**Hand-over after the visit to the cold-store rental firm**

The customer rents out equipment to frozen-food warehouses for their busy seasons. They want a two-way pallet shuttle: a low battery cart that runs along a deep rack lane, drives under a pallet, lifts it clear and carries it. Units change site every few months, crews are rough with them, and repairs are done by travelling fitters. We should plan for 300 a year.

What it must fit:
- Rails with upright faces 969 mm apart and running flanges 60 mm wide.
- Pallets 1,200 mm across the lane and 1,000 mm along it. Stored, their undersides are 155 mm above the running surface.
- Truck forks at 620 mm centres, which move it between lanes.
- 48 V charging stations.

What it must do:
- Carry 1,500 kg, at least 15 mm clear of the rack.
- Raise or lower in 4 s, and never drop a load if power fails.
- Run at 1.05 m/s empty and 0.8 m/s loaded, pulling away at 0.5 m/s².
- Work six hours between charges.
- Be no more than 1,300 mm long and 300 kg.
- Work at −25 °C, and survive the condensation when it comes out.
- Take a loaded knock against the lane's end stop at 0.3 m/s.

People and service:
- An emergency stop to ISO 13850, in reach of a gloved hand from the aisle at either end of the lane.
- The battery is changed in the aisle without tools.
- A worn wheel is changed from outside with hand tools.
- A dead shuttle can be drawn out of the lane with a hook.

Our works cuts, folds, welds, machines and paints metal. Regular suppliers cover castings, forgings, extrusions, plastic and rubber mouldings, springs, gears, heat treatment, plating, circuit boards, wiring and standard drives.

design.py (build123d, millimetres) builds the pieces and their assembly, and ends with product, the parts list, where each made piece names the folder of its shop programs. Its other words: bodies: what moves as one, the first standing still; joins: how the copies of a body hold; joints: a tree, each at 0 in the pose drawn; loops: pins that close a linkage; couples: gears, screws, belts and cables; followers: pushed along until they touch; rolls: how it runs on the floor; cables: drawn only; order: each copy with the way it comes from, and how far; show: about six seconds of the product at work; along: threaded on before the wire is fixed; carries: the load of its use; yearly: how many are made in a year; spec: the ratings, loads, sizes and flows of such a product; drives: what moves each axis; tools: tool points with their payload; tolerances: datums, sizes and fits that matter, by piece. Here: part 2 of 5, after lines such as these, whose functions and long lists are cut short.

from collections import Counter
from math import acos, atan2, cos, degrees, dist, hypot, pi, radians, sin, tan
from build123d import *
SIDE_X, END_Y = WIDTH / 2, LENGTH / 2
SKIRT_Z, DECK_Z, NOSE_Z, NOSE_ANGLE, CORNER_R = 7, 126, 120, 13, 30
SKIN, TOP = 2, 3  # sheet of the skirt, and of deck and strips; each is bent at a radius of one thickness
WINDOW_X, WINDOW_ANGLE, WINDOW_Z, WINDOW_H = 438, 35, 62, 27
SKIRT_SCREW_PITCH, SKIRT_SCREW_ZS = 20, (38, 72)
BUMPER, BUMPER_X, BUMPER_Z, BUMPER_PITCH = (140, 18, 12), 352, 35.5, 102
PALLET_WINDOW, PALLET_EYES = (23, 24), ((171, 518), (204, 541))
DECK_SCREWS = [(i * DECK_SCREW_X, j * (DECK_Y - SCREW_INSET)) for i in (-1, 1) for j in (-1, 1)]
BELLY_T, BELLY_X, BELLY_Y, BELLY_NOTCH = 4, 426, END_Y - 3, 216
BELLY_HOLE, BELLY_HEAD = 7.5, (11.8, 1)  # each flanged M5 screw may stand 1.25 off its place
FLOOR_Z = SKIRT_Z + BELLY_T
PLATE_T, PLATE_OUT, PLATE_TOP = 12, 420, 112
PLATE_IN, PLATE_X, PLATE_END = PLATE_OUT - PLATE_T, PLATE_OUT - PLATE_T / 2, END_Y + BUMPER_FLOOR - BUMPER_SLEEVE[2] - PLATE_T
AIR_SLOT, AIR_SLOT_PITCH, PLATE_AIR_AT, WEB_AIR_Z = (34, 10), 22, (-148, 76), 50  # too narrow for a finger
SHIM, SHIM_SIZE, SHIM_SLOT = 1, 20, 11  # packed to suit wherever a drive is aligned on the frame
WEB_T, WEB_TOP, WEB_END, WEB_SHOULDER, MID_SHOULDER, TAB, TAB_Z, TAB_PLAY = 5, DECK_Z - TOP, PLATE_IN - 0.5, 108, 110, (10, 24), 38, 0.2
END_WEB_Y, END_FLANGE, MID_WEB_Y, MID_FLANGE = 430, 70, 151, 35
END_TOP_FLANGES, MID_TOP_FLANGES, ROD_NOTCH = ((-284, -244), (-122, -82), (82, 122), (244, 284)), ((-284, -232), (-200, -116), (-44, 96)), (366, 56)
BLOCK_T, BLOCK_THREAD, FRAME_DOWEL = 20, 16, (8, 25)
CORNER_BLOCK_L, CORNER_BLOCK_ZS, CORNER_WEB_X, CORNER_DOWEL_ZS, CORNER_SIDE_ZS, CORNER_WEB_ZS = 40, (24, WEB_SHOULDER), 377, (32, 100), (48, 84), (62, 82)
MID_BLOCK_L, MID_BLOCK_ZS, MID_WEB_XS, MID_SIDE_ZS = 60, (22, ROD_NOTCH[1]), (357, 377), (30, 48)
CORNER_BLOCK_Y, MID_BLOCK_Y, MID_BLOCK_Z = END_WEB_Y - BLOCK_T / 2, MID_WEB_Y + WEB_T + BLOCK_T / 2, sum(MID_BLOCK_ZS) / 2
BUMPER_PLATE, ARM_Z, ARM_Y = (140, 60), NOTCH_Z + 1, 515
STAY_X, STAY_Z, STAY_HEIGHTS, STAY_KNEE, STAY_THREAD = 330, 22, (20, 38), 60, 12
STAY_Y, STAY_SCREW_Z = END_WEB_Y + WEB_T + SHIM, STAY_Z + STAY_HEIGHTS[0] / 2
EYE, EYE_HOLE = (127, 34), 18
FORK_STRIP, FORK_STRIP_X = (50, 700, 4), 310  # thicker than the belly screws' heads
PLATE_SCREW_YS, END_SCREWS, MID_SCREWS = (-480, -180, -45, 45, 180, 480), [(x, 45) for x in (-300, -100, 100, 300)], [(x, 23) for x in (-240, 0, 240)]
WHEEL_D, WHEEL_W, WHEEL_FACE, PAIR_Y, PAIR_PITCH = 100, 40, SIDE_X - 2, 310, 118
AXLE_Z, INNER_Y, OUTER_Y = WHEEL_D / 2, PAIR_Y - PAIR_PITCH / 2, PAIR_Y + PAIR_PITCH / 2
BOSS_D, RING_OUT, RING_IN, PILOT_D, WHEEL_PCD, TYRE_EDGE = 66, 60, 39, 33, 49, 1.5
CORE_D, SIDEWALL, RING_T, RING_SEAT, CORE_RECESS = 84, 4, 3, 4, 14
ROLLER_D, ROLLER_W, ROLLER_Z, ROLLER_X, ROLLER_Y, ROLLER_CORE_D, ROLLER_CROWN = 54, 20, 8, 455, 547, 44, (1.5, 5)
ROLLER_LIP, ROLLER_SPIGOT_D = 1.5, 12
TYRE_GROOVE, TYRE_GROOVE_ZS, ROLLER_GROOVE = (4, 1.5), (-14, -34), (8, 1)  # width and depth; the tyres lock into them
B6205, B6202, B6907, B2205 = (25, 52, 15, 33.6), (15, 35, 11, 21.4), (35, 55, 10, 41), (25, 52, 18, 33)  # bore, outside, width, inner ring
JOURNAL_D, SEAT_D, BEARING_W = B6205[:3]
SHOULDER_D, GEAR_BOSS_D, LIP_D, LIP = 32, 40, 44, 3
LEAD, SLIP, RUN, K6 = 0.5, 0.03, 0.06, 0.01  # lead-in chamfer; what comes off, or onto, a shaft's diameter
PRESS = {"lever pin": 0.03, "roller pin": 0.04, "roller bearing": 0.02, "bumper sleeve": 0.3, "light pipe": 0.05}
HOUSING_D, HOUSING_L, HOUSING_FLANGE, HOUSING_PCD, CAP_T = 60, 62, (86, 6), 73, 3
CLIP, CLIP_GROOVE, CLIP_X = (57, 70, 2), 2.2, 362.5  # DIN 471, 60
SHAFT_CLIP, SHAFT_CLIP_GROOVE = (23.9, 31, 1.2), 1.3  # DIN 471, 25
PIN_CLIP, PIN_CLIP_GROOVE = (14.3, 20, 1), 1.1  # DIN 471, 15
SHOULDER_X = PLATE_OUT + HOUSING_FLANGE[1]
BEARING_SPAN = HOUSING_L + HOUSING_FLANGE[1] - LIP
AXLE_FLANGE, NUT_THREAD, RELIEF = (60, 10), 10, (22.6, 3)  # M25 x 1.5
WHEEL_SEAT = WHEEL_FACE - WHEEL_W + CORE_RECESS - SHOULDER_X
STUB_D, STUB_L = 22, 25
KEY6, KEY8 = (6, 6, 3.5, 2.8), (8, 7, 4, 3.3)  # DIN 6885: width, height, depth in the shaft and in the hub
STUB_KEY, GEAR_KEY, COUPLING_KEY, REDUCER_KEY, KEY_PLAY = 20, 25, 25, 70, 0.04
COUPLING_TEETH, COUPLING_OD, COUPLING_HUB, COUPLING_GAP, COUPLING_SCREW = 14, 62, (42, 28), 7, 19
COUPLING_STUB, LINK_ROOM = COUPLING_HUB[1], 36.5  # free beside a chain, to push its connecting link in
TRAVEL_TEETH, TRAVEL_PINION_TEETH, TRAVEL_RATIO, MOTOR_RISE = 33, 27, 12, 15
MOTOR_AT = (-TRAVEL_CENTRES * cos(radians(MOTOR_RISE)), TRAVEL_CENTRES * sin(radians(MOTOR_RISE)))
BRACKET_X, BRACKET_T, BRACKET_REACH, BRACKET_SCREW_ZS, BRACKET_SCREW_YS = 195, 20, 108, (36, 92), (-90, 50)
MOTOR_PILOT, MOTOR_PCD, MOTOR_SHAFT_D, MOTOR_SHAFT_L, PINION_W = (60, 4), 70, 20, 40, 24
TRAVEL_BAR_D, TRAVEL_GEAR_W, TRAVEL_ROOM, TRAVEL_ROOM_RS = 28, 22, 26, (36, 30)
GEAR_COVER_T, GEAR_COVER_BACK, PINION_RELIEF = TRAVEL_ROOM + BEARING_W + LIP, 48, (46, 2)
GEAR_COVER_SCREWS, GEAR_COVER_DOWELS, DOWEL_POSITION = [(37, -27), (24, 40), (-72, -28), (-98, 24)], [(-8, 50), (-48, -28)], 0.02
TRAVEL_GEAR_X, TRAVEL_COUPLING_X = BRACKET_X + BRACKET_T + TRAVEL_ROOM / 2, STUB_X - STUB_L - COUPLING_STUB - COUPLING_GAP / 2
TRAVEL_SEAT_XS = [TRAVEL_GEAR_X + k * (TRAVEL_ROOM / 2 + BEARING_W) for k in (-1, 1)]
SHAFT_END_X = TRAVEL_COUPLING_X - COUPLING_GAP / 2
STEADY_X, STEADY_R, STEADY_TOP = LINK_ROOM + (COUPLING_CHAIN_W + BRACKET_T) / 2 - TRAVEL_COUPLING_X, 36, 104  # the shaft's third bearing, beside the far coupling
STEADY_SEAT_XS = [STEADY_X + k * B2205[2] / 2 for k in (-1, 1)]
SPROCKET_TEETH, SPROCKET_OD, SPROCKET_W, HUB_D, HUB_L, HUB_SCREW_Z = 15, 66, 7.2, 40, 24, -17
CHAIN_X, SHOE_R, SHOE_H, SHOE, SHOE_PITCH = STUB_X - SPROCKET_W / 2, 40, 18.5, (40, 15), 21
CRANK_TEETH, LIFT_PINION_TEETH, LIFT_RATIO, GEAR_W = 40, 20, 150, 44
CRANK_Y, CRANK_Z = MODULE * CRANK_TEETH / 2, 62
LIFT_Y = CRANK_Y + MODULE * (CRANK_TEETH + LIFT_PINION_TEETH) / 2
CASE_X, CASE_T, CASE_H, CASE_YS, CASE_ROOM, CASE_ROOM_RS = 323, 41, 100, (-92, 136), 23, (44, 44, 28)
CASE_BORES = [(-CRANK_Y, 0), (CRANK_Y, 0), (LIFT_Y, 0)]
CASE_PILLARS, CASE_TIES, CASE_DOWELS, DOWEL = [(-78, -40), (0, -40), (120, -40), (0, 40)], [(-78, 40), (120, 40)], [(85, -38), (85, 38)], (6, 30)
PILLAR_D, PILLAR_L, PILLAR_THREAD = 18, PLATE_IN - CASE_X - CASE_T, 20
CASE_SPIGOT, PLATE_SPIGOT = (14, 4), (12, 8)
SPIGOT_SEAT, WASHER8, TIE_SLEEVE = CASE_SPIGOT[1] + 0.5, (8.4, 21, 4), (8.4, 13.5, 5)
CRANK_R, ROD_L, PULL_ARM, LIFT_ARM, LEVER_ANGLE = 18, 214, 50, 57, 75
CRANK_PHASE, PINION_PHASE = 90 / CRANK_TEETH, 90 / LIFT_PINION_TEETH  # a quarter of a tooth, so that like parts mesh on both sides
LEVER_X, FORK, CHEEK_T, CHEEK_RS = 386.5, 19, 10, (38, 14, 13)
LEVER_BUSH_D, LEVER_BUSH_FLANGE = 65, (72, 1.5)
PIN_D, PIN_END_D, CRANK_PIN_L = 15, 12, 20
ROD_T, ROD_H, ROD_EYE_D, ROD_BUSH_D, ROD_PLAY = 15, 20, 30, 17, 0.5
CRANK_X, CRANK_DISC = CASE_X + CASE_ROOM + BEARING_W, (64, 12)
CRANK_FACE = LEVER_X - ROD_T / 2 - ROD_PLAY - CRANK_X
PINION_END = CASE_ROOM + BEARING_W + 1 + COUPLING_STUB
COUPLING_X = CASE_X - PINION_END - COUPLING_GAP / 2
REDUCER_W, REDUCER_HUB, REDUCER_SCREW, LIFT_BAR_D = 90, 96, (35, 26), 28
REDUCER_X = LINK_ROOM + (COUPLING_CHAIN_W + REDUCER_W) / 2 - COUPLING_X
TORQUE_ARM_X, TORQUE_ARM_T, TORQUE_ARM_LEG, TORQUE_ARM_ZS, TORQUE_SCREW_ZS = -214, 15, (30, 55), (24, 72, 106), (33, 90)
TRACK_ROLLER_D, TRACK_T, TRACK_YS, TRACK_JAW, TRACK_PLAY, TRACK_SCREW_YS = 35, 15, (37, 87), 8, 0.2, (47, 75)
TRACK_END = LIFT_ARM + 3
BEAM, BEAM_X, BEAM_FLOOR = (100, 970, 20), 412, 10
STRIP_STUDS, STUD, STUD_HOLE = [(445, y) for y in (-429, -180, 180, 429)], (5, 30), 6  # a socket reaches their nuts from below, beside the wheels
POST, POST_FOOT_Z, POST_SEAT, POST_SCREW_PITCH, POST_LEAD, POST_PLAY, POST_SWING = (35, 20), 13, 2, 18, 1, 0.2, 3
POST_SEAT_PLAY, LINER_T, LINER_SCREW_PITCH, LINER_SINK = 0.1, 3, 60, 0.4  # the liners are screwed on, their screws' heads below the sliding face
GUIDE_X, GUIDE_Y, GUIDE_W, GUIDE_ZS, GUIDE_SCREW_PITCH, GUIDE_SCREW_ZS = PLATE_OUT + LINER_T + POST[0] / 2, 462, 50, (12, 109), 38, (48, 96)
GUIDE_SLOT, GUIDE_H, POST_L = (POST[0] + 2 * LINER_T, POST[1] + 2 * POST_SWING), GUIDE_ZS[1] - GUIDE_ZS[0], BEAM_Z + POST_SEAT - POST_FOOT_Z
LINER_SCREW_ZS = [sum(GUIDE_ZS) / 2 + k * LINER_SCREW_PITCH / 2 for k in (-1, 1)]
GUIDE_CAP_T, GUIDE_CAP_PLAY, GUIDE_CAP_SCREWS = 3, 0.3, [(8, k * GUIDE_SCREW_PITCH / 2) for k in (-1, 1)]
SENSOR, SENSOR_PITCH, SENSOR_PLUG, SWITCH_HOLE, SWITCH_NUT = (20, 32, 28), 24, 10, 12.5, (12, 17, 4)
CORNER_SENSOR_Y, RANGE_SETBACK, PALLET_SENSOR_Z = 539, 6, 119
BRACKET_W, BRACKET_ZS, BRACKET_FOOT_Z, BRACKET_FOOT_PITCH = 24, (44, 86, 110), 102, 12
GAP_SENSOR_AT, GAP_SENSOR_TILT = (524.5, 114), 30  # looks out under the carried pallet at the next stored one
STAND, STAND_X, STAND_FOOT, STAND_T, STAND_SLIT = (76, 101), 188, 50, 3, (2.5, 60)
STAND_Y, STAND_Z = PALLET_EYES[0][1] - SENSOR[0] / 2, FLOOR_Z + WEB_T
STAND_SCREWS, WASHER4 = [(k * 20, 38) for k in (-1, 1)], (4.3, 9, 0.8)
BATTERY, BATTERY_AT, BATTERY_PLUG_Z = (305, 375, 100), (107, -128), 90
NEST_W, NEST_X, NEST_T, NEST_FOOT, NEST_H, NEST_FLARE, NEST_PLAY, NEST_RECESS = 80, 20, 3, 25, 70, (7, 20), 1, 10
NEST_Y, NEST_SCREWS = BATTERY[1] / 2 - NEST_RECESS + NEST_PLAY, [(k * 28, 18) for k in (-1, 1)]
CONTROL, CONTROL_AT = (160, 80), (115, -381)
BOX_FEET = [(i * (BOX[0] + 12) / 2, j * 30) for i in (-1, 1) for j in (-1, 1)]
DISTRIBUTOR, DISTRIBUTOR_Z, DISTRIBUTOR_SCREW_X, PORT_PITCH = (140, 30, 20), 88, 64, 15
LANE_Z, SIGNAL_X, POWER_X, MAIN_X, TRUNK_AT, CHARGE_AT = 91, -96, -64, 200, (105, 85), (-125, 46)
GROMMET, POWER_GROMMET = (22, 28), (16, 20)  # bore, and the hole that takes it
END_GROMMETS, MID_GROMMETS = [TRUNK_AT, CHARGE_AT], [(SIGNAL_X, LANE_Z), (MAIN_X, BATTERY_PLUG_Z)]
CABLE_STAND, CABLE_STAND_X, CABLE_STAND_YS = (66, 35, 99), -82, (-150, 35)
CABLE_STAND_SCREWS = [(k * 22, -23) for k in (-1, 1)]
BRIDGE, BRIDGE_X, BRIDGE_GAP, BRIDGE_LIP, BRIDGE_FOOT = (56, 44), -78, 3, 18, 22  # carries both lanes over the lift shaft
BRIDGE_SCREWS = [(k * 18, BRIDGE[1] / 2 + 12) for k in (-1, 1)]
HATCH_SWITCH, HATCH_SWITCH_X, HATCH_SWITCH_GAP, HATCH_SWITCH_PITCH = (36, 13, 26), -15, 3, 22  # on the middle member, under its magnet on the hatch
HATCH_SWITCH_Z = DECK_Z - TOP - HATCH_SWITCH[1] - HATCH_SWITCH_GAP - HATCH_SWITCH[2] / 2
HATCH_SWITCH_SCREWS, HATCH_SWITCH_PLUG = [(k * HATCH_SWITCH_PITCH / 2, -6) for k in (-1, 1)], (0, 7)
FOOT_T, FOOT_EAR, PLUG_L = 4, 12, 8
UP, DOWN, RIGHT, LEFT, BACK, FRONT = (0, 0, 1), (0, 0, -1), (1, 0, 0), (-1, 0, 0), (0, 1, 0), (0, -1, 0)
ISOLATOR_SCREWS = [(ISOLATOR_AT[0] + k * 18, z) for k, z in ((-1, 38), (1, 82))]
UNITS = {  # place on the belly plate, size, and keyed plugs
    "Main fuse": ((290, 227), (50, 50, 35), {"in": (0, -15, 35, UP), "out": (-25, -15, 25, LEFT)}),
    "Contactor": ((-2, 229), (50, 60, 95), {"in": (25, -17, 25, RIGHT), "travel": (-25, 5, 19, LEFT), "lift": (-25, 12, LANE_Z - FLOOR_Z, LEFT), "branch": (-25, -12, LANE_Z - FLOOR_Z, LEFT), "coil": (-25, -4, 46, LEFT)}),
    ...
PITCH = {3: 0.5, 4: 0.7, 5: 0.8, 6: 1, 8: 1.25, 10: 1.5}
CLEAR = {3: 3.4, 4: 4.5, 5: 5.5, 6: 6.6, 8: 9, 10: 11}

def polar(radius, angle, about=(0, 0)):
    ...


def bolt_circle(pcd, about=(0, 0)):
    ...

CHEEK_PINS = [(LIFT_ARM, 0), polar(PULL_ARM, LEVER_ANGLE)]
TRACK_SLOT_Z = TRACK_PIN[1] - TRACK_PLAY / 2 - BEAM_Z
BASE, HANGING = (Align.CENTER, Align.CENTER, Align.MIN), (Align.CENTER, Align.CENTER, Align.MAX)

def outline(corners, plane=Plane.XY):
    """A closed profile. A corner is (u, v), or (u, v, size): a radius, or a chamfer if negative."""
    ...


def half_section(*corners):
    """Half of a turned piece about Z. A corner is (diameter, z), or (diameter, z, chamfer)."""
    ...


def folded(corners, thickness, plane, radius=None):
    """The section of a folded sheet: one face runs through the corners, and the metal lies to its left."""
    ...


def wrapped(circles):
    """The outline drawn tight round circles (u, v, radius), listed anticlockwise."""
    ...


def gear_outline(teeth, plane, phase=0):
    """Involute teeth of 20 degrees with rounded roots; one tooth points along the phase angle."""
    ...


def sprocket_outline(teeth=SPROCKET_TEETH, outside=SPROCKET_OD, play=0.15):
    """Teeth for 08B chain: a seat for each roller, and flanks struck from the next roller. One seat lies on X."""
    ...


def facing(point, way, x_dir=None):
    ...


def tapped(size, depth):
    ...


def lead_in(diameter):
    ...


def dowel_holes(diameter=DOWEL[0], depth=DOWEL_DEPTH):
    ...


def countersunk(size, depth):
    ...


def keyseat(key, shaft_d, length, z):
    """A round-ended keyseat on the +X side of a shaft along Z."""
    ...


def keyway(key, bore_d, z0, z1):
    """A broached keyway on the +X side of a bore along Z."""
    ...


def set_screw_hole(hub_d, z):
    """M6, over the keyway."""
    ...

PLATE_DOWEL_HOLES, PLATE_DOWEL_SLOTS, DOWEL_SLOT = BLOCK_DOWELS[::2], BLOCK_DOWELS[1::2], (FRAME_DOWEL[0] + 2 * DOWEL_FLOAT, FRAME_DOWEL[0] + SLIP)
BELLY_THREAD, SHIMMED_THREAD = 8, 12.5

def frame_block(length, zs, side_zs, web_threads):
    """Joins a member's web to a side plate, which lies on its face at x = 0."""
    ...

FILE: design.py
CORNER_WEB_THREADS, CORNER_WEB_DOWELS = [[(CORNER_WEB_X - PLATE_IN, BLOCK_T / 2, z) for z in zs] for zs in (CORNER_WEB_ZS, CORNER_DOWEL_ZS)]
MID_WEB_THREADS, BLOCK_DOWEL_DEPTH = [(x - PLATE_IN, BLOCK_T / 2, MID_BLOCK_Z) for x in MID_WEB_XS], FRAME_DOWEL[1] - PLATE_T + 0.5


def make_corner_block():
    """Two dowels in each of its faces set the frame's width and hold it square."""
    with BuildPart() as block:
        add(frame_block(CORNER_BLOCK_L, CORNER_BLOCK_ZS, CORNER_SIDE_ZS, CORNER_WEB_THREADS))
        with Locations(*[facing((0, 0, z), RIGHT) for z in CORNER_DOWEL_ZS]):
            dowel_holes(FRAME_DOWEL[0], BLOCK_DOWEL_DEPTH)
        with Locations(*[facing(at, BACK) for at in CORNER_WEB_DOWELS]):
            Hole(FRAME_DOWEL[0] / 2)
    return block.part


def make_middle_block():
    """Has no dowels, so that it settles where the corner blocks have put the side plate."""
    return frame_block(MID_BLOCK_L, MID_BLOCK_ZS, MID_SIDE_ZS, MID_WEB_THREADS)


def member(end, flange, top_flanges, grommets):
    """A folded cross member: its web's back lies at y = 0, the flanges point to +Y, and its ends stand clear of the side plates."""
    foot_z = FLOOR_Z + 2 * WEB_T
    half = [(WEB_END, foot_z + 2), *end]
    with BuildPart() as beam:
        extrude(outline(half + [(-x, *rest) for x, *rest in half[::-1]], Plane.XZ), WEB_T, dir=BACK)
        extrude(folded([(0, foot_z + WEB_T), (0, FLOOR_Z), (flange, FLOOR_Z)], WEB_T, Plane.YZ), WEB_END, both=True)
        for x0, x1 in top_flanges:
            extrude(folded([(flange, WEB_TOP), (0, WEB_TOP), (0, WEB_SHOULDER - WEB_T)], WEB_T, Plane.YZ.offset(x0)), x1 - x0, dir=RIGHT)
        with Locations(*[facing((x, 0, z), FRONT) for x, z in grommets]):
            Cylinder(GROMMET[1] / 2, WEB_T, align=HANGING, mode=Mode.SUBTRACT)
    return beam.part


END_WEB_SCREWS = [(k * CORNER_WEB_X, z) for k in (-1, 1) for z in CORNER_WEB_ZS]
WEB_DOWEL_HOLES, WEB_DOWEL_SLOTS = [[(k * CORNER_WEB_X, z) for k in (-1, 1)] for z in CORNER_DOWEL_ZS]
MID_WEB_SCREWS, STAY_SCREWS = [(k * x, MID_BLOCK_Z) for k in (-1, 1) for x in MID_WEB_XS], [(k * STAY_X, STAY_SCREW_Z) for k in (-1, 1)]
BRACKET_BACK_SCREWS = [(x, z) for x in (BRACKET_X + BRACKET_T / 2, STEADY_X) for z in BRACKET_SCREW_ZS]
STAND_FEET = [(-STAND_X - x, STAND_Y - y) for x, y in STAND_SCREWS]


def make_end_member():
    """Drawn as the rear one. Its slots let air through to the vents in the cover; with the deck off, a hand reaches the end bay between its top lugs."""
    with BuildPart() as beam:
        add(member([(WEB_END, WEB_SHOULDER)], END_FLANGE, END_TOP_FLANGES, [(-x, z) for x, z in END_GROMMETS]))
        with Locations(*[(x, y, FLOOR_Z) for x, y in END_SCREWS]):
            Cylinder(2.5, WEB_T, align=BASE, mode=Mode.SUBTRACT)
        with Locations(*[(x, y - END_WEB_Y, WEB_TOP) for x, y in DECK_SCREWS if y > 0], *[(x, y - END_WEB_Y, STAND_Z) for x, y in STAND_FEET]):
            Cylinder(2, WEB_T, align=HANGING, mode=Mode.SUBTRACT)
        with BuildSketch(Plane.XZ):
            for places, diameter in ((BRACKET_BACK_SCREWS, CLEAR[10]), ([(TORQUE_ARM_X, TORQUE_SCREW_ZS[1]), *END_WEB_SCREWS], CLEAR[8]), (WEB_DOWEL_HOLES, FRAME_DOWEL[0]), (STAY_SCREWS, CLEAR[6])):
                with Locations(*places):
                    Circle(diameter / 2)
            with Locations(*WEB_DOWEL_SLOTS):
                SlotOverall(*DOWEL_SLOT, rotation=90)
            with Locations((0, WEB_AIR_Z)), GridLocations(AIR_SLOT_PITCH, 0, 7, 1):
                SlotOverall(*AIR_SLOT, rotation=90)
            with Locations((-DISTRIBUTOR_SCREW_X, DISTRIBUTOR_Z), (DISTRIBUTOR_SCREW_X, DISTRIBUTOR_Z)):
                Circle(2)
        extrude(amount=-WEB_T, mode=Mode.SUBTRACT)
    return beam.part


REDUCER_SCREWS = [(REDUCER_X + i * REDUCER_SCREW[0], CRANK_Z + j * REDUCER_SCREW[1]) for i in (-1, 1) for j in (-1, 1)]
HATCH_SWITCH_THREADS = [(HATCH_SWITCH_X + x, HATCH_SWITCH_Z + z) for x, z in HATCH_SWITCH_SCREWS]


def make_middle_member():
    """Its ends step down under the pull rods, and a tab at each enters a side plate; it carries the lift gearmotor, the isolator and the hatch switch."""
    tab = [(x, TAB_Z + k * TAB[1] / 2) for x, k in ((WEB_END, -1), (PLATE_IN + TAB[0], -1), (PLATE_IN + TAB[0], 1), (WEB_END, 1))]
    with BuildPart() as beam:
        add(member([*tab, (WEB_END, ROD_NOTCH[1]), (*ROD_NOTCH, WEB_T), (ROD_NOTCH[0], MID_SHOULDER)], MID_FLANGE, MID_TOP_FLANGES, MID_GROMMETS))
        with Locations(*[(x, y, FLOOR_Z) for x, y in MID_SCREWS]):
            Cylinder(2.5, WEB_T, align=BASE, mode=Mode.SUBTRACT)
        with BuildSketch(Plane.XZ):
            with Locations(*REDUCER_SCREWS, *MID_WEB_SCREWS, *[(TORQUE_ARM_X, z) for z in TORQUE_SCREW_ZS]):
                Circle(CLEAR[8] / 2)
            for places, diameter in ((ISOLATOR_SCREWS, CLEAR[5]), (HATCH_SWITCH_THREADS, 4), ([(POWER_X, LANE_Z)], POWER_GROMMET[1])):
                with Locations(*places):
                    Circle(diameter / 2)
        extrude(amount=-WEB_T, mode=Mode.SUBTRACT)
    return beam.part


TORQUE_ARM_L, TORQUE_THREAD = END_WEB_Y - SHIM - MID_WEB_Y - WEB_T, 14


def make_torque_arm():
    """Takes the lift gearmotor's reaction from the middle member to the rear one, over the cross shaft. Y is the height above the rail."""
    foot, under, top = TORQUE_ARM_ZS
    with BuildPart() as arm:
        extrude(outline([(0, foot), (TORQUE_ARM_LEG[0], foot, 5), (TORQUE_ARM_LEG[1], under, 20), (TORQUE_ARM_L, under), (TORQUE_ARM_L, top), (0, top)]), TORQUE_ARM_T / 2, both=True)
        with Locations(*[facing((0, z, 0), LEFT) for z in TORQUE_SCREW_ZS], facing((TORQUE_ARM_L, TORQUE_SCREW_ZS[1], 0), RIGHT)):
            tapped(8, TORQUE_THREAD)
    return arm.part


BUMPER_THREADS = [(BUMPER_X + k * BUMPER_PITCH / 2 - PLATE_OUT, BUMPER_Z - FLOOR_Z) for k in (-1, 1)]


def make_bumper_plate():
    with BuildPart() as plate:
        extrude(outline([(0, 0), (0, BUMPER_PLATE[1]), (-BUMPER_PLATE[0], BUMPER_PLATE[1], 20), (-BUMPER_PLATE[0], 0)]), PLATE_T / 2, both=True)
        with Locations(*BUMPER_THREADS):
            Hole(3)
    return plate.part


def make_bumper_stay():
    """Props the bumper plate's free end on the end member, through a shim pack. It stays low where a driver passes to the guide's screws."""
    length, (low, high) = PLATE_END - STAY_Y, STAY_HEIGHTS
    with BuildPart() as stay:
        extrude(outline([(0, 0), (length, 0), (length, high), (STAY_KNEE, low, 30), (0, low)]), PLATE_T / 2, both=True)
        with Locations(facing((0, low / 2, 0), LEFT)):
            tapped(6, STAY_THREAD)
    return stay.part


def make_roller_arm():
    """Its origin lies on the roller's axis; the outer corner follows the skirt."""
    inner, outer, back, front = PLATE_OUT - ROLLER_X, SIDE_X - 2 * SKIN - ROLLER_X, ARM_Y - ROLLER_Y, END_Y - 2 * SKIN - ROLLER_Y
    with BuildPart() as arm:
        extrude(outline([(inner, back), (outer, back, 5), (outer, front, CORNER_R - 2 * SKIN), (inner, front)]), PLATE_T / 2, both=True)
        Hole(ROLLER_SPIGOT_D / 2)
    return arm.part


def make_recovery_eye():
    """Its tip stands in a wide window of the end's cover, with 34 free at each side for a hook."""
    with BuildPart() as eye:
        extrude(outline([(0, -EYE[1] / 2), (EYE[0], -EYE[1] / 2, 15), (EYE[0], EYE[1] / 2, 15), (0, EYE[1] / 2)]), PLATE_T / 2, both=True)
        with Locations((EYE[0] - EYE[1] / 2, 0)):
            Hole(EYE_HOLE / 2)
    return eye.part


def unit_feet(name):
    length, width, _ = UNITS[name][1]
    return [(x, j * (width + FOOT_EAR) / 2) for x in ((-length / 2 + 15, length / 2 - 15) if length > 120 else (0,)) for j in (-1, 1)]


FRAME_SCREWS = [(side * PLATE_X, y) for side in (-1, 1) for y in PLATE_SCREW_YS] + [(x, end * (END_WEB_Y + y)) for end in (-1, 1) for x, y in END_SCREWS] + [(x, MID_WEB_Y + y) for x, y in MID_SCREWS]
BRACKET_SCREWS = [(BRACKET_X + BRACKET_T / 2, OUTER_Y + y) for y in BRACKET_SCREW_YS]
SHOE_SCREWS = [(side * CHAIN_X, PAIR_Y + k * SHOE_PITCH / 2) for side in (-1, 1) for k in (-1, 1)]
CABLE_STAND_FEET = [(CABLE_STAND_X + x, at + y) for at in CABLE_STAND_YS for x, y in CABLE_STAND_SCREWS]
UNIT_SCREWS = [(at[0] + x, at[1] + y) for name, (at, _, _) in UNITS.items() for x, y in unit_feet(name)]
NEST_FEET = [(BATTERY_AT[0] + NEST_X + x, BATTERY_AT[1] + end * (NEST_Y + y)) for end in (-1, 1) for x, y in NEST_SCREWS]
CONTROL_FEET = [(CONTROL_AT[0] + x, CONTROL_AT[1] + y) for x, y in BOX_FEET]
BRIDGE_FEET = [(BRIDGE_X + x, LIFT_Y + y) for x, y in BRIDGE_SCREWS]
FOOT_SCREWS = UNIT_SCREWS + CONTROL_FEET


def make_belly_plate():
    """Closes the frame from below and takes the drives' heat."""
    with BuildPart() as belly:
        with BuildSketch():
            RectangleRounded(2 * BELLY_X, 2 * BELLY_Y, 5)
            with GridLocations(2 * (PLATE_OUT + 9), 2 * PAIR_Y, 2, 2):
                RectangleRounded(20, BELLY_NOTCH, 3, mode=Mode.SUBTRACT)
            with Locations(*FOOT_SCREWS, *NEST_FEET, *BRIDGE_FEET):
                Circle(2, mode=Mode.SUBTRACT)
            with Locations(*FRAME_SCREWS, *CABLE_STAND_FEET, *BRACKET_SCREWS, *SHOE_SCREWS):
                Circle(BELLY_HOLE / 2, mode=Mode.SUBTRACT)
        extrude(amount=BELLY_T)
    return belly.part


def make_fork_strip():
    with BuildPart() as strip:
        with BuildSketch():
            RectangleRounded(FORK_STRIP[0], FORK_STRIP[1], 5)
        extrude(amount=FORK_STRIP[2])
    return strip.part


# ================================================================ wheels and guide rollers; Z points outward along the axle
def make_wheel_housing():
    """Its barrel is also the pivot of a lift lever."""
    barrel, (flange_d, flange_t), groove = HOUSING_D - RUN, HOUSING_FLANGE, CLIP_X - PLATE_OUT
    with BuildPart() as housing:
        revolve(half_section(
            (LIP_D, -HOUSING_L), (barrel, -HOUSING_L, LEAD), (barrel, groove), (CLIP[0], groove), (CLIP[0], groove + CLIP_GROOVE), (barrel, groove + CLIP_GROOVE),
            (barrel, 0), (flange_d, 0, LEAD), (flange_d, flange_t, LEAD), (SEAT_D, flange_t, LEAD), (SEAT_D, LIP - HOUSING_L), (LIP_D, LIP - HOUSING_L)), Axis.Z)
        with Locations(*bolt_circle(HOUSING_PCD)):
            Hole(CLEAR[6] / 2)
    return housing.part


def make_bearing_cap():
    with BuildPart() as cap:
        Cylinder(HOUSING_FLANGE[0] / 2, CAP_T, align=BASE)
        Hole(LIP_D / 2)
        with Locations(*bolt_circle(HOUSING_PCD)):
            Hole(CLEAR[6] / 2)
    return cap.part


def make_bearing_spacer():
    length, bore = BEARING_SPAN - 2 * BEARING_W, JOURNAL_D + 0.2
    with BuildPart() as spacer:
        revolve(half_section((bore, 0), (SHOULDER_D, 0, LEAD), (SHOULDER_D, length, LEAD), (bore, length, LEAD)), Axis.Z)
    return spacer.part


def locknut_end(span):
    """From the shoulder at z = 0: the journal (k6), a relief and the locknut's thread."""
    journal = JOURNAL_D + K6
    return [(SHOULDER_D, 0), (journal, 0), (journal, RELIEF[1] - span, LEAD), (RELIEF[0], RELIEF[1] - span), (RELIEF[0], -span), (JOURNAL_D, -span), (JOURNAL_D, -span - NUT_THREAD, 1)]


STUB_KEY_Z = -BEARING_SPAN - NUT_THREAD - STUB_L / 2
COUPLING_KEY_Z = STUB_KEY_Z - (STUB_L + COUPLING_STUB) / 2


def axle(inner_end):
    nose, flange_z = WHEEL_FACE - SHOULDER_X - LEAD, WHEEL_SEAT - AXLE_FLANGE[1]
    with BuildPart() as shaft:
        revolve(half_section(
            (0, nose), (PILOT_D - SLIP, nose, LEAD), (PILOT_D - SLIP, WHEEL_SEAT), (AXLE_FLANGE[0], WHEEL_SEAT, LEAD), (AXLE_FLANGE[0], flange_z, LEAD), (SHOULDER_D, flange_z),
            *locknut_end(BEARING_SPAN), *inner_end), Axis.Z)
        with Locations(*bolt_circle(WHEEL_PCD)):
            Hole(2.5)
    return shaft.part


def make_idler_axle():
    return axle([(0, -BEARING_SPAN - NUT_THREAD)])


def keyed_axle(stub):
    start = -BEARING_SPAN - NUT_THREAD
    with BuildPart() as shaft:
        add(axle([(STUB_D - SLIP, start), (STUB_D - SLIP, start - stub, LEAD), (0, start - stub)]))
        keyseat(KEY6, STUB_D, STUB_KEY, STUB_KEY_Z)
    return shaft.part


def make_tandem_axle():
    return keyed_axle(STUB_L)


def make_drive_axle():
    """Its stub runs on through the sprocket into the coupling."""
    with BuildPart() as shaft:
        add(keyed_axle(STUB_L + COUPLING_STUB))
        keyseat(KEY6, STUB_D, COUPLING_KEY, COUPLING_KEY_Z)
    return shaft.part


def grooved(diameter, groove, *zs):
    """The corners of grooves in a rim, downward; each ends at its z."""
    width, floor = groove[0], diameter - 2 * groove[1]
    return [corner for z in zs for corner in ((diameter, z + width), (floor, z + width), (floor, z), (diameter, z))]


WHEEL_RIM = [(CORE_D, -SIDEWALL), *grooved(CORE_D, TYRE_GROOVE, *TYRE_GROOVE_ZS), (CORE_D, -WHEEL_W)]
ROLLER_GROOVE_Z = (ROLLER_W - ROLLER_GROOVE[0]) / 2
ROLLER_RIM = [(ROLLER_CORE_D, ROLLER_W), *grooved(ROLLER_CORE_D, ROLLER_GROOVE, ROLLER_GROOVE_Z), (ROLLER_CORE_D, 0)]


def make_wheel_core():
    """The outer face lies at z = 0. Its rim is grooved, knurled and primed for the tyre."""
    recess = AXLE_FLANGE[0] + 2
    with BuildPart() as core:
        revolve(half_section(
            (PILOT_D, 0), (BOSS_D, 0), (BOSS_D, -SIDEWALL), *WHEEL_RIM,
            (recess, -WHEEL_W, LEAD), (recess, CORE_RECESS - WHEEL_W), (PILOT_D, CORE_RECESS - WHEEL_W, LEAD)), Axis.Z)
        with BuildSketch():
            Circle(RING_OUT / 2)
            Circle(RING_IN / 2, mode=Mode.SUBTRACT)
        extrude(amount=-RING_SEAT, mode=Mode.SUBTRACT)
        with Locations(*bolt_circle(WHEEL_PCD)):
            Hole(CLEAR[5] / 2)
    return core.part


def make_wheel_tyre():
    with BuildPart() as tyre:
        revolve(half_section((BOSS_D, 0), (WHEEL_D, 0, TYRE_EDGE), (WHEEL_D, -WHEEL_W, TYRE_EDGE), *WHEEL_RIM[::-1], (BOSS_D, -SIDEWALL)), Axis.Z)
    return tyre.part


def make_wheel_ring():
    """Spreads the load of the four wheel screws."""
    with BuildPart() as ring:
        Cylinder(RING_OUT / 2 - 0.2, RING_T, align=BASE)
        Hole(RING_IN / 2 + 0.2)
        with Locations(*bolt_circle(WHEEL_PCD)):
            Hole(CLEAR[5] / 2)
    return ring.part


def make_roller_core():
    """An N7 seat, which the cold tightens; it hangs on its bearing by the lip."""
    bore, lip_z = B6202[1] - PRESS["roller bearing"], ROLLER_W - ROLLER_LIP
    with BuildPart() as core:
        revolve(half_section((bore, 0, LEAD), *ROLLER_RIM[::-1], (bore - 5, ROLLER_W), (bore - 5, lip_z), (bore, lip_z)), Axis.Z)
    return core.part


def make_roller_tyre():
    edge, crown = ROLLER_D - 2 * ROLLER_CROWN[0], ROLLER_CROWN[1]
    with BuildPart() as tyre:
        revolve(half_section((edge, 0, 0.8), (ROLLER_D, crown), (ROLLER_D, ROLLER_W - crown), (edge, ROLLER_W, 0.8), *ROLLER_RIM), Axis.Z)
    return tyre.part


ROLLER_COLLAR, PIN_THREAD = ARM_Z - (ROLLER_Z + ROLLER_W - ROLLER_LIP), 12
ROLLER_PIN = (ROLLER_SPIGOT_D + PRESS["roller pin"], B6202[0] - K6, 0.2 - ROLLER_COLLAR - B6202[2])


def make_roller_pin():
    """Its collar's top lies at z = 0, under the arm."""
    spigot, journal, foot = ROLLER_PIN
    with BuildPart() as pin:
        revolve(half_section((0, PLATE_T - 1), (spigot, PLATE_T - 1, LEAD), (spigot, 0), (20, 0), (20, -ROLLER_COLLAR), (journal, -ROLLER_COLLAR), (journal, foot, LEAD), (0, foot)), Axis.Z)
        with Locations(facing((0, 0, foot), DOWN)):
            tapped(6, PIN_THREAD)
    return pin.part

# ================================================================ travel drive
TRAVEL_KEY_XS = [side * (SHAFT_END_X - COUPLING_STUB / 2) for side in (-1, 1)]


def make_travel_shaft():
    """One shoulder and circlip hold the gear between the bracket's bearings, and another pair the steady's bearing."""
    stub, seat, neck, (shoulder, groove), (far_groove, far_shoulder) = STUB_D - SLIP, JOURNAL_D, SHAFT_END_X - COUPLING_STUB, TRAVEL_SEAT_XS, STEADY_SEAT_XS
    with BuildPart() as shaft:
        revolve(half_section(
            (0, -SHAFT_END_X), (stub, -SHAFT_END_X, LEAD), (stub, -neck), (seat, -neck, LEAD),
            (seat, far_groove - SHAFT_CLIP_GROOVE), (SHAFT_CLIP[0], far_groove - SHAFT_CLIP_GROOVE), (SHAFT_CLIP[0], far_groove), (seat, far_groove),
            (seat, far_shoulder), (TRAVEL_BAR_D, far_shoulder), (TRAVEL_BAR_D, shoulder), (seat, shoulder),
            (seat, groove), (SHAFT_CLIP[0], groove), (SHAFT_CLIP[0], groove + SHAFT_CLIP_GROOVE), (seat, groove + SHAFT_CLIP_GROOVE),
            (seat, neck, LEAD), (stub, neck), (stub, SHAFT_END_X, LEAD), (0, SHAFT_END_X)), Axis.Z)
        for x in TRAVEL_KEY_XS:
            keyseat(KEY6, STUB_D, COUPLING_KEY, x)
        keyseat(KEY8, JOURNAL_D, GEAR_KEY, TRAVEL_GEAR_X)
    return shaft.part


def keyed_gear(teeth, width, length):
    """Its bosses bear on the inner rings of two bearings."""
    with BuildPart() as gear:
        extrude(gear_outline(teeth, Plane.XY), width / 2, both=True)
        Cylinder(GEAR_BOSS_D / 2, length)
        with Locations((0, 0, length / 2)):
            CounterSinkHole(JOURNAL_D / 2, JOURNAL_D / 2 + LEAD, length, 90)
        keyway(KEY8, JOURNAL_D, -length / 2, length / 2)
    return gear.part


def make_travel_gear():
    return keyed_gear(TRAVEL_TEETH, TRAVEL_GEAR_W, TRAVEL_ROOM)


def make_travel_pinion():
    """Runs in two bearings of its own, so that the gearmotor's shaft in its bore carries torque only."""
    journal, shoulder, end = B6907[0] + K6, TRAVEL_ROOM / 2, TRAVEL_ROOM / 2 + B6907[2]
    with BuildPart() as gear:
        extrude(gear_outline(TRAVEL_PINION_TEETH, Plane.XY), PINION_W / 2, both=True)
        revolve(half_section((0, -end), (journal, -end, LEAD), (journal, -shoulder), (GEAR_BOSS_D, -shoulder), (GEAR_BOSS_D, shoulder), (journal, shoulder), (journal, end, LEAD), (0, end)), Axis.Z)
        with Locations(facing((0, 0, -end), DOWN)):
            CounterSinkHole(MOTOR_SHAFT_D / 2, MOTOR_SHAFT_D / 2 + LEAD, 2 * end, 90)
        keyway(KEY6, MOTOR_SHAFT_D, -end, end)
    return gear.part


MOTOR_SCREWS, BRACKET_THREAD, MOTOR_SCREW_SINK = bolt_circle(MOTOR_PCD, MOTOR_AT), 17, (11, 6.5)
BRACKET_BACK, BRACKET_FOOT = END_WEB_Y - SHIM - OUTER_Y, FLOOR_Z + SHIM - AXLE_Z
GEAR_SEATS, GEAR_COVER_THREAD = [((0, 0), SEAT_D, BEARING_W), (MOTOR_AT, *B6907[1:3])], 13


def make_motor_bracket(stock=0):
    """Its origin lies on the cross shaft's axis, in the gearmotor's face; back and foot are milled. With the gear cover it makes a closed case, which is packed with cold grease."""
    back, foot, top = BRACKET_BACK + stock, BRACKET_FOOT - stock, PLATE_TOP - AXLE_Z
    with BuildPart() as bracket:
        extrude(outline([(-BRACKET_REACH, foot), (back, foot), (back, top), (-BRACKET_REACH, top, 30)]), BRACKET_T, dir=UP)
        for at, diameter, depth in GEAR_SEATS:
            with Locations((*at, BRACKET_T)):
                CounterBoreHole(LIP_D / 2, diameter / 2, depth)
                lead_in(diameter)
        with Locations(facing((*MOTOR_AT, 0), DOWN)):
            Cylinder(MOTOR_PILOT[0] / 2, MOTOR_PILOT[1], align=HANGING, mode=Mode.SUBTRACT)
            lead_in(MOTOR_PILOT[0])
        with Locations(*[(*at, BRACKET_T) for at in GEAR_COVER_SCREWS]):
            tapped(6, GEAR_COVER_THREAD)
        with Locations(*[(*at, BRACKET_T) for at in GEAR_COVER_DOWELS]):
            dowel_holes()
        with Locations(*[(*at, BRACKET_T) for at in MOTOR_SCREWS]):
            CounterBoreHole(CLEAR[6] / 2, MOTOR_SCREW_SINK[0] / 2, MOTOR_SCREW_SINK[1])
        with Locations(*[facing((back, z - AXLE_Z, BRACKET_T / 2), RIGHT) for z in BRACKET_SCREW_ZS]):
            tapped(10, BRACKET_THREAD)
        with Locations(*[facing((y, foot, BRACKET_T / 2), FRONT) for y in BRACKET_SCREW_YS]):
            tapped(5, SHIMMED_THREAD)
    return bracket.part


def make_shaft_steady(stock=0):
    """Carries the travel shaft's far end in a self-aligning bearing, which floats along its seat. Its back is milled; shims there set it along the lane, and the screws' clearance in height."""
    back, top = BRACKET_BACK + stock, STEADY_TOP - AXLE_Z
    with BuildPart() as steady:
        extrude(outline([(-STEADY_R, -STEADY_R, 30), (back, -STEADY_R), (back, top), (STEADY_R, top, 10), (-STEADY_R, STEADY_R, 25)]), BRACKET_T / 2, both=True)
        with Locations((0, 0, BRACKET_T / 2)):
            CounterSinkHole(B2205[1] / 2, B2205[1] / 2 + LEAD, BRACKET_T, 90)
        with Locations(*[facing((back, z - AXLE_Z, 0), RIGHT) for z in BRACKET_SCREW_ZS]):
            tapped(10, BRACKET_THREAD)
    return steady.part


def make_gear_cover():
    """Its joint face lies at z = 0, on the bracket."""
    back, foot, top = GEAR_COVER_BACK, BRACKET_FOOT, PLATE_TOP - AXLE_Z
    with BuildPart() as cover:
        extrude(outline([(-BRACKET_REACH, foot, 5), (back, foot, 5), (back, top, 20), (-BRACKET_REACH, top, 30)]), GEAR_COVER_T, dir=UP)
        for (at, diameter, depth), room_r in zip(GEAR_SEATS, TRAVEL_ROOM_RS):
            with Locations(facing((*at, 0), DOWN)):
                Cylinder(room_r, TRAVEL_ROOM, align=HANGING, mode=Mode.SUBTRACT)
                with Locations((0, 0, -TRAVEL_ROOM)):
                    Cylinder(diameter / 2, depth, align=HANGING, mode=Mode.SUBTRACT)
                    lead_in(diameter)
        with Locations((*MOTOR_AT, 0)):
            Cylinder(PINION_RELIEF[0] / 2, TRAVEL_ROOM + B6907[2] + PINION_RELIEF[1], align=BASE, mode=Mode.SUBTRACT)
        Hole(LIP_D / 2)
        with Locations(*GEAR_COVER_SCREWS):
            Hole(CLEAR[6] / 2)
        with Locations(*[facing((*at, 0), DOWN) for at in GEAR_COVER_DOWELS]):
            dowel_holes()
    return cover.part


def sprocket(teeth, hub_d, length, screw_z):
    """The toothed face lies at z = 0, and the hub points to -Z."""
    with BuildPart() as wheel:
        extrude(teeth, SPROCKET_W, dir=DOWN)
        revolve(half_section((0, 0), (hub_d, 0), (hub_d, -length, LEAD), (0, -length)), Axis.Z)
        CounterSinkHole(STUB_D / 2, STUB_D / 2 + LEAD, length, 90)
        keyway(KEY6, STUB_D, -length, 0)
        set_screw_hole(hub_d, screw_z)
    return wheel.part


def make_sprocket():
    return sprocket(sprocket_outline(), HUB_D, HUB_L, HUB_SCREW_Z)


def make_chain_shoe():
    """Lifts the lower strand to take up its slack; shims under it set the tension."""
    edge_z = SHOE_H - SHOE_R + (SHOE_R**2 - (SHOE[0] / 2) ** 2) ** 0.5
    with BuildPart() as shoe:
        with BuildSketch():
            with BuildLine():
                Polyline((-SHOE[0] / 2, edge_z), (-SHOE[0] / 2, 0), (SHOE[0] / 2, 0), (SHOE[0] / 2, edge_z))
                ThreePointArc((SHOE[0] / 2, edge_z), (0, SHOE_H), (-SHOE[0] / 2, edge_z))
            make_face()
        extrude(amount=SHOE[1] / 2, both=True)
        with Locations(*[facing((k * SHOE_PITCH / 2, 0, 0), FRONT) for k in (-1, 1)]):
            tapped(5, SHIMMED_THREAD)
    return shoe.part


# ================================================================ lift
def make_case_half():
    """The joint face lies at z = 0; two halves, one turned over, make a closed case, which is packed with cold grease."""
    with BuildPart() as case:
        with BuildSketch():
            with Locations((sum(CASE_YS) / 2, 0)):
                RectangleRounded(CASE_YS[1] - CASE_YS[0], CASE_H, 10)
        extrude(amount=-CASE_T)
        for at, room_r in zip(CASE_BORES, CASE_ROOM_RS):
            with Locations(at):
                Cylinder(room_r, CASE_ROOM, align=HANGING, mode=Mode.SUBTRACT)
                with Locations((0, 0, -CASE_ROOM)):
                    CounterBoreHole(LIP_D / 2, SEAT_D / 2, BEARING_W)
                    lead_in(SEAT_D)
        with Locations(*CASE_PILLARS, *CASE_TIES):
            Hole(CLEAR[8] / 2)
        with Locations(*[(*at, -CASE_T) for at in CASE_PILLARS + CASE_TIES]):
            Cylinder(CASE_SPIGOT[0] / 2, SPIGOT_SEAT, align=BASE, mode=Mode.SUBTRACT)
        with Locations(*CASE_DOWELS):
            dowel_holes()
    return case.part


PILLAR_ENDS = (-CASE_SPIGOT[1], PILLAR_L + PLATE_SPIGOT[1])


def make_pillar():
    """Its shoulder on the case lies at z = 0."""
    core, inner, outer, (foot, top) = 8 - PITCH[8], CASE_SPIGOT[0] - SLIP, PLATE_SPIGOT[0] - SLIP, PILLAR_ENDS
    with BuildPart() as pillar:
        revolve(half_section((core, foot), (inner, foot, LEAD), (inner, 0), (PILLAR_D, 0, LEAD), (PILLAR_D, PILLAR_L, LEAD), (outer, PILLAR_L), (outer, top, LEAD), (core, top)), Axis.Z)
        with Locations(facing((0, 0, foot), DOWN), (0, 0, top)):
            Cylinder(4, PILLAR_THREAD, align=HANGING, mode=Mode.SUBTRACT)
    return pillar.part


CASE_SPAN, CRANK_THROW, PIN_GROOVE_Z = 2 * (CASE_ROOM + BEARING_W), polar(CRANK_R, CRANK_PHASE), ROD_T + 2 * ROD_PLAY


def make_crank():
    """In one piece with its pin. A circlip keeps the rod on, and the lift switches read the pin's end."""
    back, pin, groove = CRANK_FACE - CRANK_DISC[1], PIN_D - RUN, (PIN_GROOVE_Z, PIN_GROOVE_Z + PIN_CLIP_GROOVE)
    with BuildPart() as throw:
        revolve(half_section((0, 0), (pin, 0), (pin, groove[0]), *[(PIN_CLIP[0], z) for z in groove], (pin, groove[1]), (pin, CRANK_PIN_L, LEAD), (0, CRANK_PIN_L)), Axis.Z)
    with BuildPart() as crank:
        revolve(half_section((0, CRANK_FACE), (CRANK_DISC[0], CRANK_FACE), (CRANK_DISC[0], back, LEAD), (SHOULDER_D, back), *locknut_end(CASE_SPAN), (0, -CASE_SPAN - NUT_THREAD)), Axis.Z)
        keyseat(KEY8, JOURNAL_D, GEAR_KEY, -CASE_SPAN / 2)
        with Locations((*CRANK_THROW, CRANK_FACE)):
            add(throw.part)
    return crank.part


def make_crank_gear():
    return keyed_gear(CRANK_TEETH, GEAR_W, 2 * CASE_ROOM)


PINION_KEY_Z = COUPLING_STUB / 2 - PINION_END


def make_lift_pinion():
    """Cut on its shaft."""
    journal, stub, end = JOURNAL_D + K6, STUB_D - SLIP, CASE_SPAN / 2 + 1
    with BuildPart() as pinion:
        revolve(half_section(
            (0, end), (journal, end, LEAD), (journal, CASE_ROOM), (SHOULDER_D, CASE_ROOM), (SHOULDER_D, -CASE_ROOM), (journal, -CASE_ROOM),
            (journal, -end, LEAD), (stub, -end), (stub, -PINION_END, LEAD), (0, -PINION_END)), Axis.Z)
        extrude(gear_outline(LIFT_PINION_TEETH, Plane.XY, PINION_PHASE), GEAR_W / 2, both=True)
        keyseat(KEY6, STUB_D, COUPLING_KEY, PINION_KEY_Z)
    return pinion.part


LIFT_SHAFT_END = COUPLING_X - COUPLING_GAP / 2
LIFT_KEY_XS = [side * (LIFT_SHAFT_END - COUPLING_STUB / 2) for side in (-1, 1)]


def make_lift_shaft():
    stub, seat, end, neck = STUB_D - SLIP, JOURNAL_D - SLIP, LIFT_SHAFT_END, LIFT_SHAFT_END - COUPLING_STUB
    shoulder, groove = REDUCER_X + REDUCER_HUB / 2, REDUCER_X - REDUCER_HUB / 2
    with BuildPart() as shaft:
        revolve(half_section(
            (0, -end), (stub, -end, LEAD), (stub, -neck), (seat, -neck, LEAD), (seat, groove - SHAFT_CLIP_GROOVE), (SHAFT_CLIP[0], groove - SHAFT_CLIP_GROOVE), (SHAFT_CLIP[0], groove),
            (seat, groove), (seat, shoulder), (LIFT_BAR_D, shoulder), (LIFT_BAR_D, neck), (stub, neck), (stub, end, LEAD), (0, end)), Axis.Z)
        for x in LIFT_KEY_XS:
            keyseat(KEY6, STUB_D, COUPLING_KEY, x)
        keyseat(KEY8, JOURNAL_D, REDUCER_KEY, REDUCER_X)
    return shaft.part


def make_pull_rod():
    with BuildPart() as rod:
        with BuildSketch() as blank:
            with Locations((ROD_L / 2, 0)):
                Rectangle(ROD_L, ROD_H)
            with Locations((0, 0), (ROD_L, 0)):
                Circle(ROD_EYE_D / 2)
            fillet(blank.vertices().filter_by(lambda v: abs(abs(v.Y) - ROD_H / 2) < 0.01), ROD_H)
        extrude(amount=ROD_T / 2, both=True)
        with Locations((0, 0), (ROD_L, 0)):
            Hole(ROD_BUSH_D / 2)
    return rod.part


def make_lever_cheek():
    """The lift arm lies on X. Two cheeks on two pins make a forked lever."""
    with BuildPart() as cheek:
        extrude(wrapped([(*at, radius) for at, radius in zip([(0, 0), *CHEEK_PINS], CHEEK_RS)]), CHEEK_T / 2, both=True)
        Hole(LEVER_BUSH_D / 2)
        with Locations(*CHEEK_PINS):
            Hole(PIN_END_D / 2)
    return cheek.part


def make_lever_pin():
    spigot, journal, end = PIN_END_D + PRESS["lever pin"], PIN_D - SLIP, FORK / 2 + CHEEK_T
    with BuildPart() as pin:
        revolve(half_section((0, -end), (spigot, -end, LEAD), (spigot, -FORK / 2), (journal, -FORK / 2, 0.3), (journal, FORK / 2, 0.3), (spigot, FORK / 2), (spigot, end, LEAD), (0, end)), Axis.Z)
    return pin.part


TRACK_THREAD, TRACK_SLOT = 17, TRACK_ROLLER_D + TRACK_PLAY


def make_track(slot=TRACK_SLOT):
    """Hangs under the beam, its top at y = 0; X is measured from the lever's pivot. The slot holds the beam captive on the roller."""
    foot = TRACK_SLOT_Z - TRACK_SLOT / 2 - TRACK_JAW
    with BuildPart() as track:
        extrude(outline([(TRACK_YS[0], 0), (TRACK_YS[0], foot), (TRACK_YS[1], foot, 20), (TRACK_YS[1], 0)]), TRACK_T / 2, both=True)
        with BuildSketch():
            SlotCenterPoint((0, TRACK_SLOT_Z), (TRACK_END, TRACK_SLOT_Z), slot)
        extrude(amount=TRACK_T, both=True, mode=Mode.SUBTRACT)
        with Locations(*[facing((y, 0, 0), BACK) for y in TRACK_SCREW_YS]):
            tapped(8, TRACK_THREAD)
    return track.part


BEAM_TRACK_HOLES = [(LEVER_X - BEAM_X, end * (INNER_Y + y)) for end in (-1, 1) for y in TRACK_SCREW_YS]
POST_SCREWS = [(k * POST_SCREW_PITCH / 2, 0) for k in (-1, 1)]
BEAM_POST_HOLES = [(GUIDE_X - BEAM_X + x, end * GUIDE_Y) for end in (-1, 1) for x, _ in POST_SCREWS]
BEAM_POST_SEATS, POST_SEAT_SLOT = [(GUIDE_X - BEAM_X + POST[1] / 2, end * GUIDE_Y) for end in (-1, 1)], (POST[0] + 2 * POST[1] + 2, POST[1] + POST_SEAT_PLAY)
BEAM_STRIP_HOLES, BEAM_SINK = [(x - BEAM_X, y) for x, y in STRIP_STUDS], 15


def make_beam():
    with BuildPart() as beam:
        with BuildSketch():
            RectangleRounded(*BEAM[:2], 10)
        extrude(amount=BEAM[2])
        with Locations((0, 0, BEAM[2])):
            with Locations(*BEAM_TRACK_HOLES, *BEAM_POST_HOLES):
                CounterBoreHole(CLEAR[8] / 2, BEAM_SINK / 2, BEAM[2] - BEAM_FLOOR)
            with Locations(*BEAM_STRIP_HOLES):
                Hole(STUD_HOLE / 2)
        with BuildSketch():
            with Locations(*BEAM_POST_SEATS):
                SlotOverall(*POST_SEAT_SLOT)
        extrude(amount=POST_SEAT, mode=Mode.SUBTRACT)
    return beam.part


GUIDE_FACES, GUIDE_THREADS, GUIDE_LEAD = (PLATE_OUT - GUIDE_X, SIDE_X - SKIN - GUIDE_X), (10, 7.5, 9), 1
GUIDE_INNER_HOLES = [(GUIDE_FACES[0], k * GUIDE_SCREW_PITCH / 2, z - GUIDE_ZS[1]) for k in (-1, 1) for z in GUIDE_SCREW_ZS]
GUIDE_OUTER_HOLES = [(GUIDE_FACES[1], k * SKIRT_SCREW_PITCH / 2, z - GUIDE_ZS[1]) for k in (-1, 1) for z in SKIRT_SCREW_ZS]
GUIDE_LINER_HOLES, GUIDE_WALL = [(GUIDE_FACES[1], 0, z - GUIDE_ZS[1]) for z in LINER_SCREW_ZS], GUIDE_FACES[1] - GUIDE_SLOT[0] / 2


def make_guide_block():
    """Its top lies at z = 0. The side plate closes its channel, in which a post slides between two liners. The skirt's wall springs over its chamfer, and is screwed to its outer face."""
    with BuildPart() as block:
        with Locations((sum(GUIDE_FACES) / 2, 0)):
            Box(GUIDE_FACES[1] - GUIDE_FACES[0], GUIDE_W, GUIDE_H, align=HANGING)
        chamfer(block.edges().filter_by(Axis.Y).group_by(Axis.Z)[-1].sort_by(Axis.X)[-1], GUIDE_LEAD)
        Box(*GUIDE_SLOT, GUIDE_H, align=HANGING, mode=Mode.SUBTRACT)
        with Locations(*[facing(at, LEFT) for at in GUIDE_INNER_HOLES]):
            tapped(6, GUIDE_THREADS[0])
        with Locations(*[facing(at, RIGHT) for at in GUIDE_OUTER_HOLES]):
            tapped(5, GUIDE_THREADS[1])
        with Locations(*[facing(at, RIGHT) for at in GUIDE_LINER_HOLES]):
            Cylinder(1.5, GUIDE_WALL, align=HANGING, mode=Mode.SUBTRACT)
        with Locations(*GUIDE_CAP_SCREWS):
            tapped(4, GUIDE_THREADS[2])
    return block.part


def make_guide_cap():
    """So short that the post can lean in it."""
    back, front = GUIDE_FACES[0], GUIDE_FACES[1] - 3
    with BuildPart() as cap:
        extrude(outline([(back, -GUIDE_W / 2), (front, -GUIDE_W / 2, 3), (front, GUIDE_W / 2, 3), (back, GUIDE_W / 2)]), GUIDE_CAP_T, dir=UP)
        Box(GUIDE_SLOT[0], POST[1] + GUIDE_CAP_PLAY, GUIDE_CAP_T, align=BASE, mode=Mode.SUBTRACT)
        with Locations(*[(*at, GUIDE_CAP_T) for at in GUIDE_CAP_SCREWS]):
            countersunk(4, GUIDE_CAP_T)
    return cap.part


def make_guide_post():
    """Its top lies at z = 0, in its seat under the beam."""
    with BuildPart() as post:
        Box(POST[0] - POST_PLAY, POST[1], POST_L, align=HANGING)
        chamfer(post.edges().group_by(Axis.Z)[0], POST_LEAD)
        with Locations(*POST_SCREWS):
            tapped(8, TRACK_THREAD)
    return post.part


# ================================================================ brackets and the control board
def make_sensor_bracket():
    """Its foot lies on the side plate at x = 0, and its pad stands off behind the corner window."""
    pad_x = WINDOW_X - PLATE_OUT
    with BuildPart() as bracket:
        extrude(folded([(0, BRACKET_ZS[2]), (0, BRACKET_ZS[1]), (pad_x - STAND_T, BRACKET_ZS[1]), (pad_x - STAND_T, BRACKET_ZS[0])], STAND_T, Plane.XZ), BRACKET_W / 2, both=True)
        with BuildSketch(Plane.YZ):
            with Locations((0, BRACKET_FOOT_Z)), GridLocations(BRACKET_FOOT_PITCH, 0, 2, 1):
                SlotOverall(CLEAR[4] + 3, CLEAR[4], rotation=90)
            with Locations((0, WINDOW_Z)), GridLocations(0, SENSOR_PITCH, 1, 2):
                Circle(1.5)
        extrude(amount=pad_x, mode=Mode.SUBTRACT)
    return bracket.part


INNER_EYE_X, OUTER_EYE_X = [x - STAND_X for x, _ in PALLET_EYES]
STAND_TAB_TIP = polar(SENSOR[0] / 2 + STAND_T, 270 - GAP_SENSOR_TILT, (STAND_Y - GAP_SENSOR_AT[0], GAP_SENSOR_AT[1] - STAND_Z))
STAND_FOLD_Z = STAND_TAB_TIP[1] + STAND_TAB_TIP[0] * tan(radians(GAP_SENSOR_TILT))
STAND_TAB_WAY = (0, *polar(1, 270 - GAP_SENSOR_TILT))
STAND_THREADS = [(INNER_EYE_X + k * SENSOR_PITCH / 2, 0, PALLET_SENSOR_Z - SENSOR[2] / 2 - STAND_Z) for k in (-1, 1)]
STAND_TAB_THREADS = [(OUTER_EYE_X + k * SENSOR_PITCH / 2, *polar(SENSOR[2] / 2, -GAP_SENSOR_TILT, STAND_TAB_TIP)) for k in (-1, 1)]


def make_sensor_stand():
    """Carries the pallet sensor on its upright and the gap sensor on its leaning tab; its foot points to +Y."""
    half, slit = STAND[0] / 2, (INNER_EYE_X + OUTER_EYE_X) / 2
    with BuildPart() as stand:
        extrude(folded([(0, STAND[1]), (0, 0), (STAND_FOOT, 0)], STAND_T, Plane.YZ.offset(slit)), half + slit, dir=LEFT)
        extrude(folded([STAND_TAB_TIP, (0, STAND_FOLD_Z), (0, 0), (STAND_FOOT, 0)], STAND_T, Plane.YZ.offset(slit)), half - slit, dir=RIGHT)
        with Locations((slit, 0, STAND_SLIT[1])):
            Box(STAND_SLIT[0], 2 * STAND_FOOT, STAND[1], align=BASE, mode=Mode.SUBTRACT)
        with Locations(*STAND_SCREWS):
            Cylinder(CLEAR[4] / 2, STAND_T, align=BASE, mode=Mode.SUBTRACT)
        with Locations(*[facing(at, FRONT) for at in STAND_THREADS], *[facing(at, STAND_TAB_WAY) for at in STAND_TAB_THREADS]):
            Cylinder(1.5, STAND_T, align=HANGING, mode=Mode.SUBTRACT)
    return stand.part


def make_battery_guide():
    """Stands in a recess of the battery's end at y = 0; its flared top leads the pack in."""
    with BuildPart() as guide:
        extrude(folded([(NEST_FLARE[0], NEST_H + NEST_FLARE[1]), (0, NEST_H), (0, 0), (NEST_FOOT, 0)], NEST_T, Plane.YZ), NEST_W / 2, both=True)
        with Locations(*NEST_SCREWS):
            Cylinder(CLEAR[4] / 2, NEST_T, align=BASE, mode=Mode.SUBTRACT)
    return guide.part


def make_cable_stand():
    """Holds both cable lanes off the lift's shaft and motor; its foot points to -Y."""
    width, foot, height = CABLE_STAND
    with BuildPart() as stand:
        extrude(folded([(-foot, 0), (0, 0), (0, height)], WEB_T, Plane.YZ), width / 2, both=True)
        with Locations(*CABLE_STAND_SCREWS):
            Cylinder(2.5, WEB_T, align=BASE, mode=Mode.SUBTRACT)
        for x, (_, hole) in ((SIGNAL_X, GROMMET), (POWER_X, POWER_GROMMET)):
            with Locations(facing((x - CABLE_STAND_X, 0, LANE_Z - FLOOR_Z), BACK)):
                Cylinder(hole / 2, WEB_T, align=HANGING, mode=Mode.SUBTRACT)
    return stand.part


BRIDGE_TOP = CRANK_Z + LIFT_BAR_D / 2 + BRIDGE_GAP + SKIN - FLOOR_Z


def make_cable_bridge():
    """Arches over the lift shaft, which lies at y = 0; a cable that sags rests on it, between two round bends."""
    half = BRIDGE[1] / 2
    with BuildPart() as bridge:
        extrude(folded([(half + BRIDGE_FOOT, SKIN), (half, SKIN), (half, BRIDGE_TOP), (-half, BRIDGE_TOP), (-half, BRIDGE_TOP - BRIDGE_LIP)], SKIN, Plane.YZ), BRIDGE[0] / 2, both=True)
        with Locations(*BRIDGE_SCREWS):
            Cylinder(CLEAR[4] / 2, SKIN, align=BASE, mode=Mode.SUBTRACT)
    return bridge.part
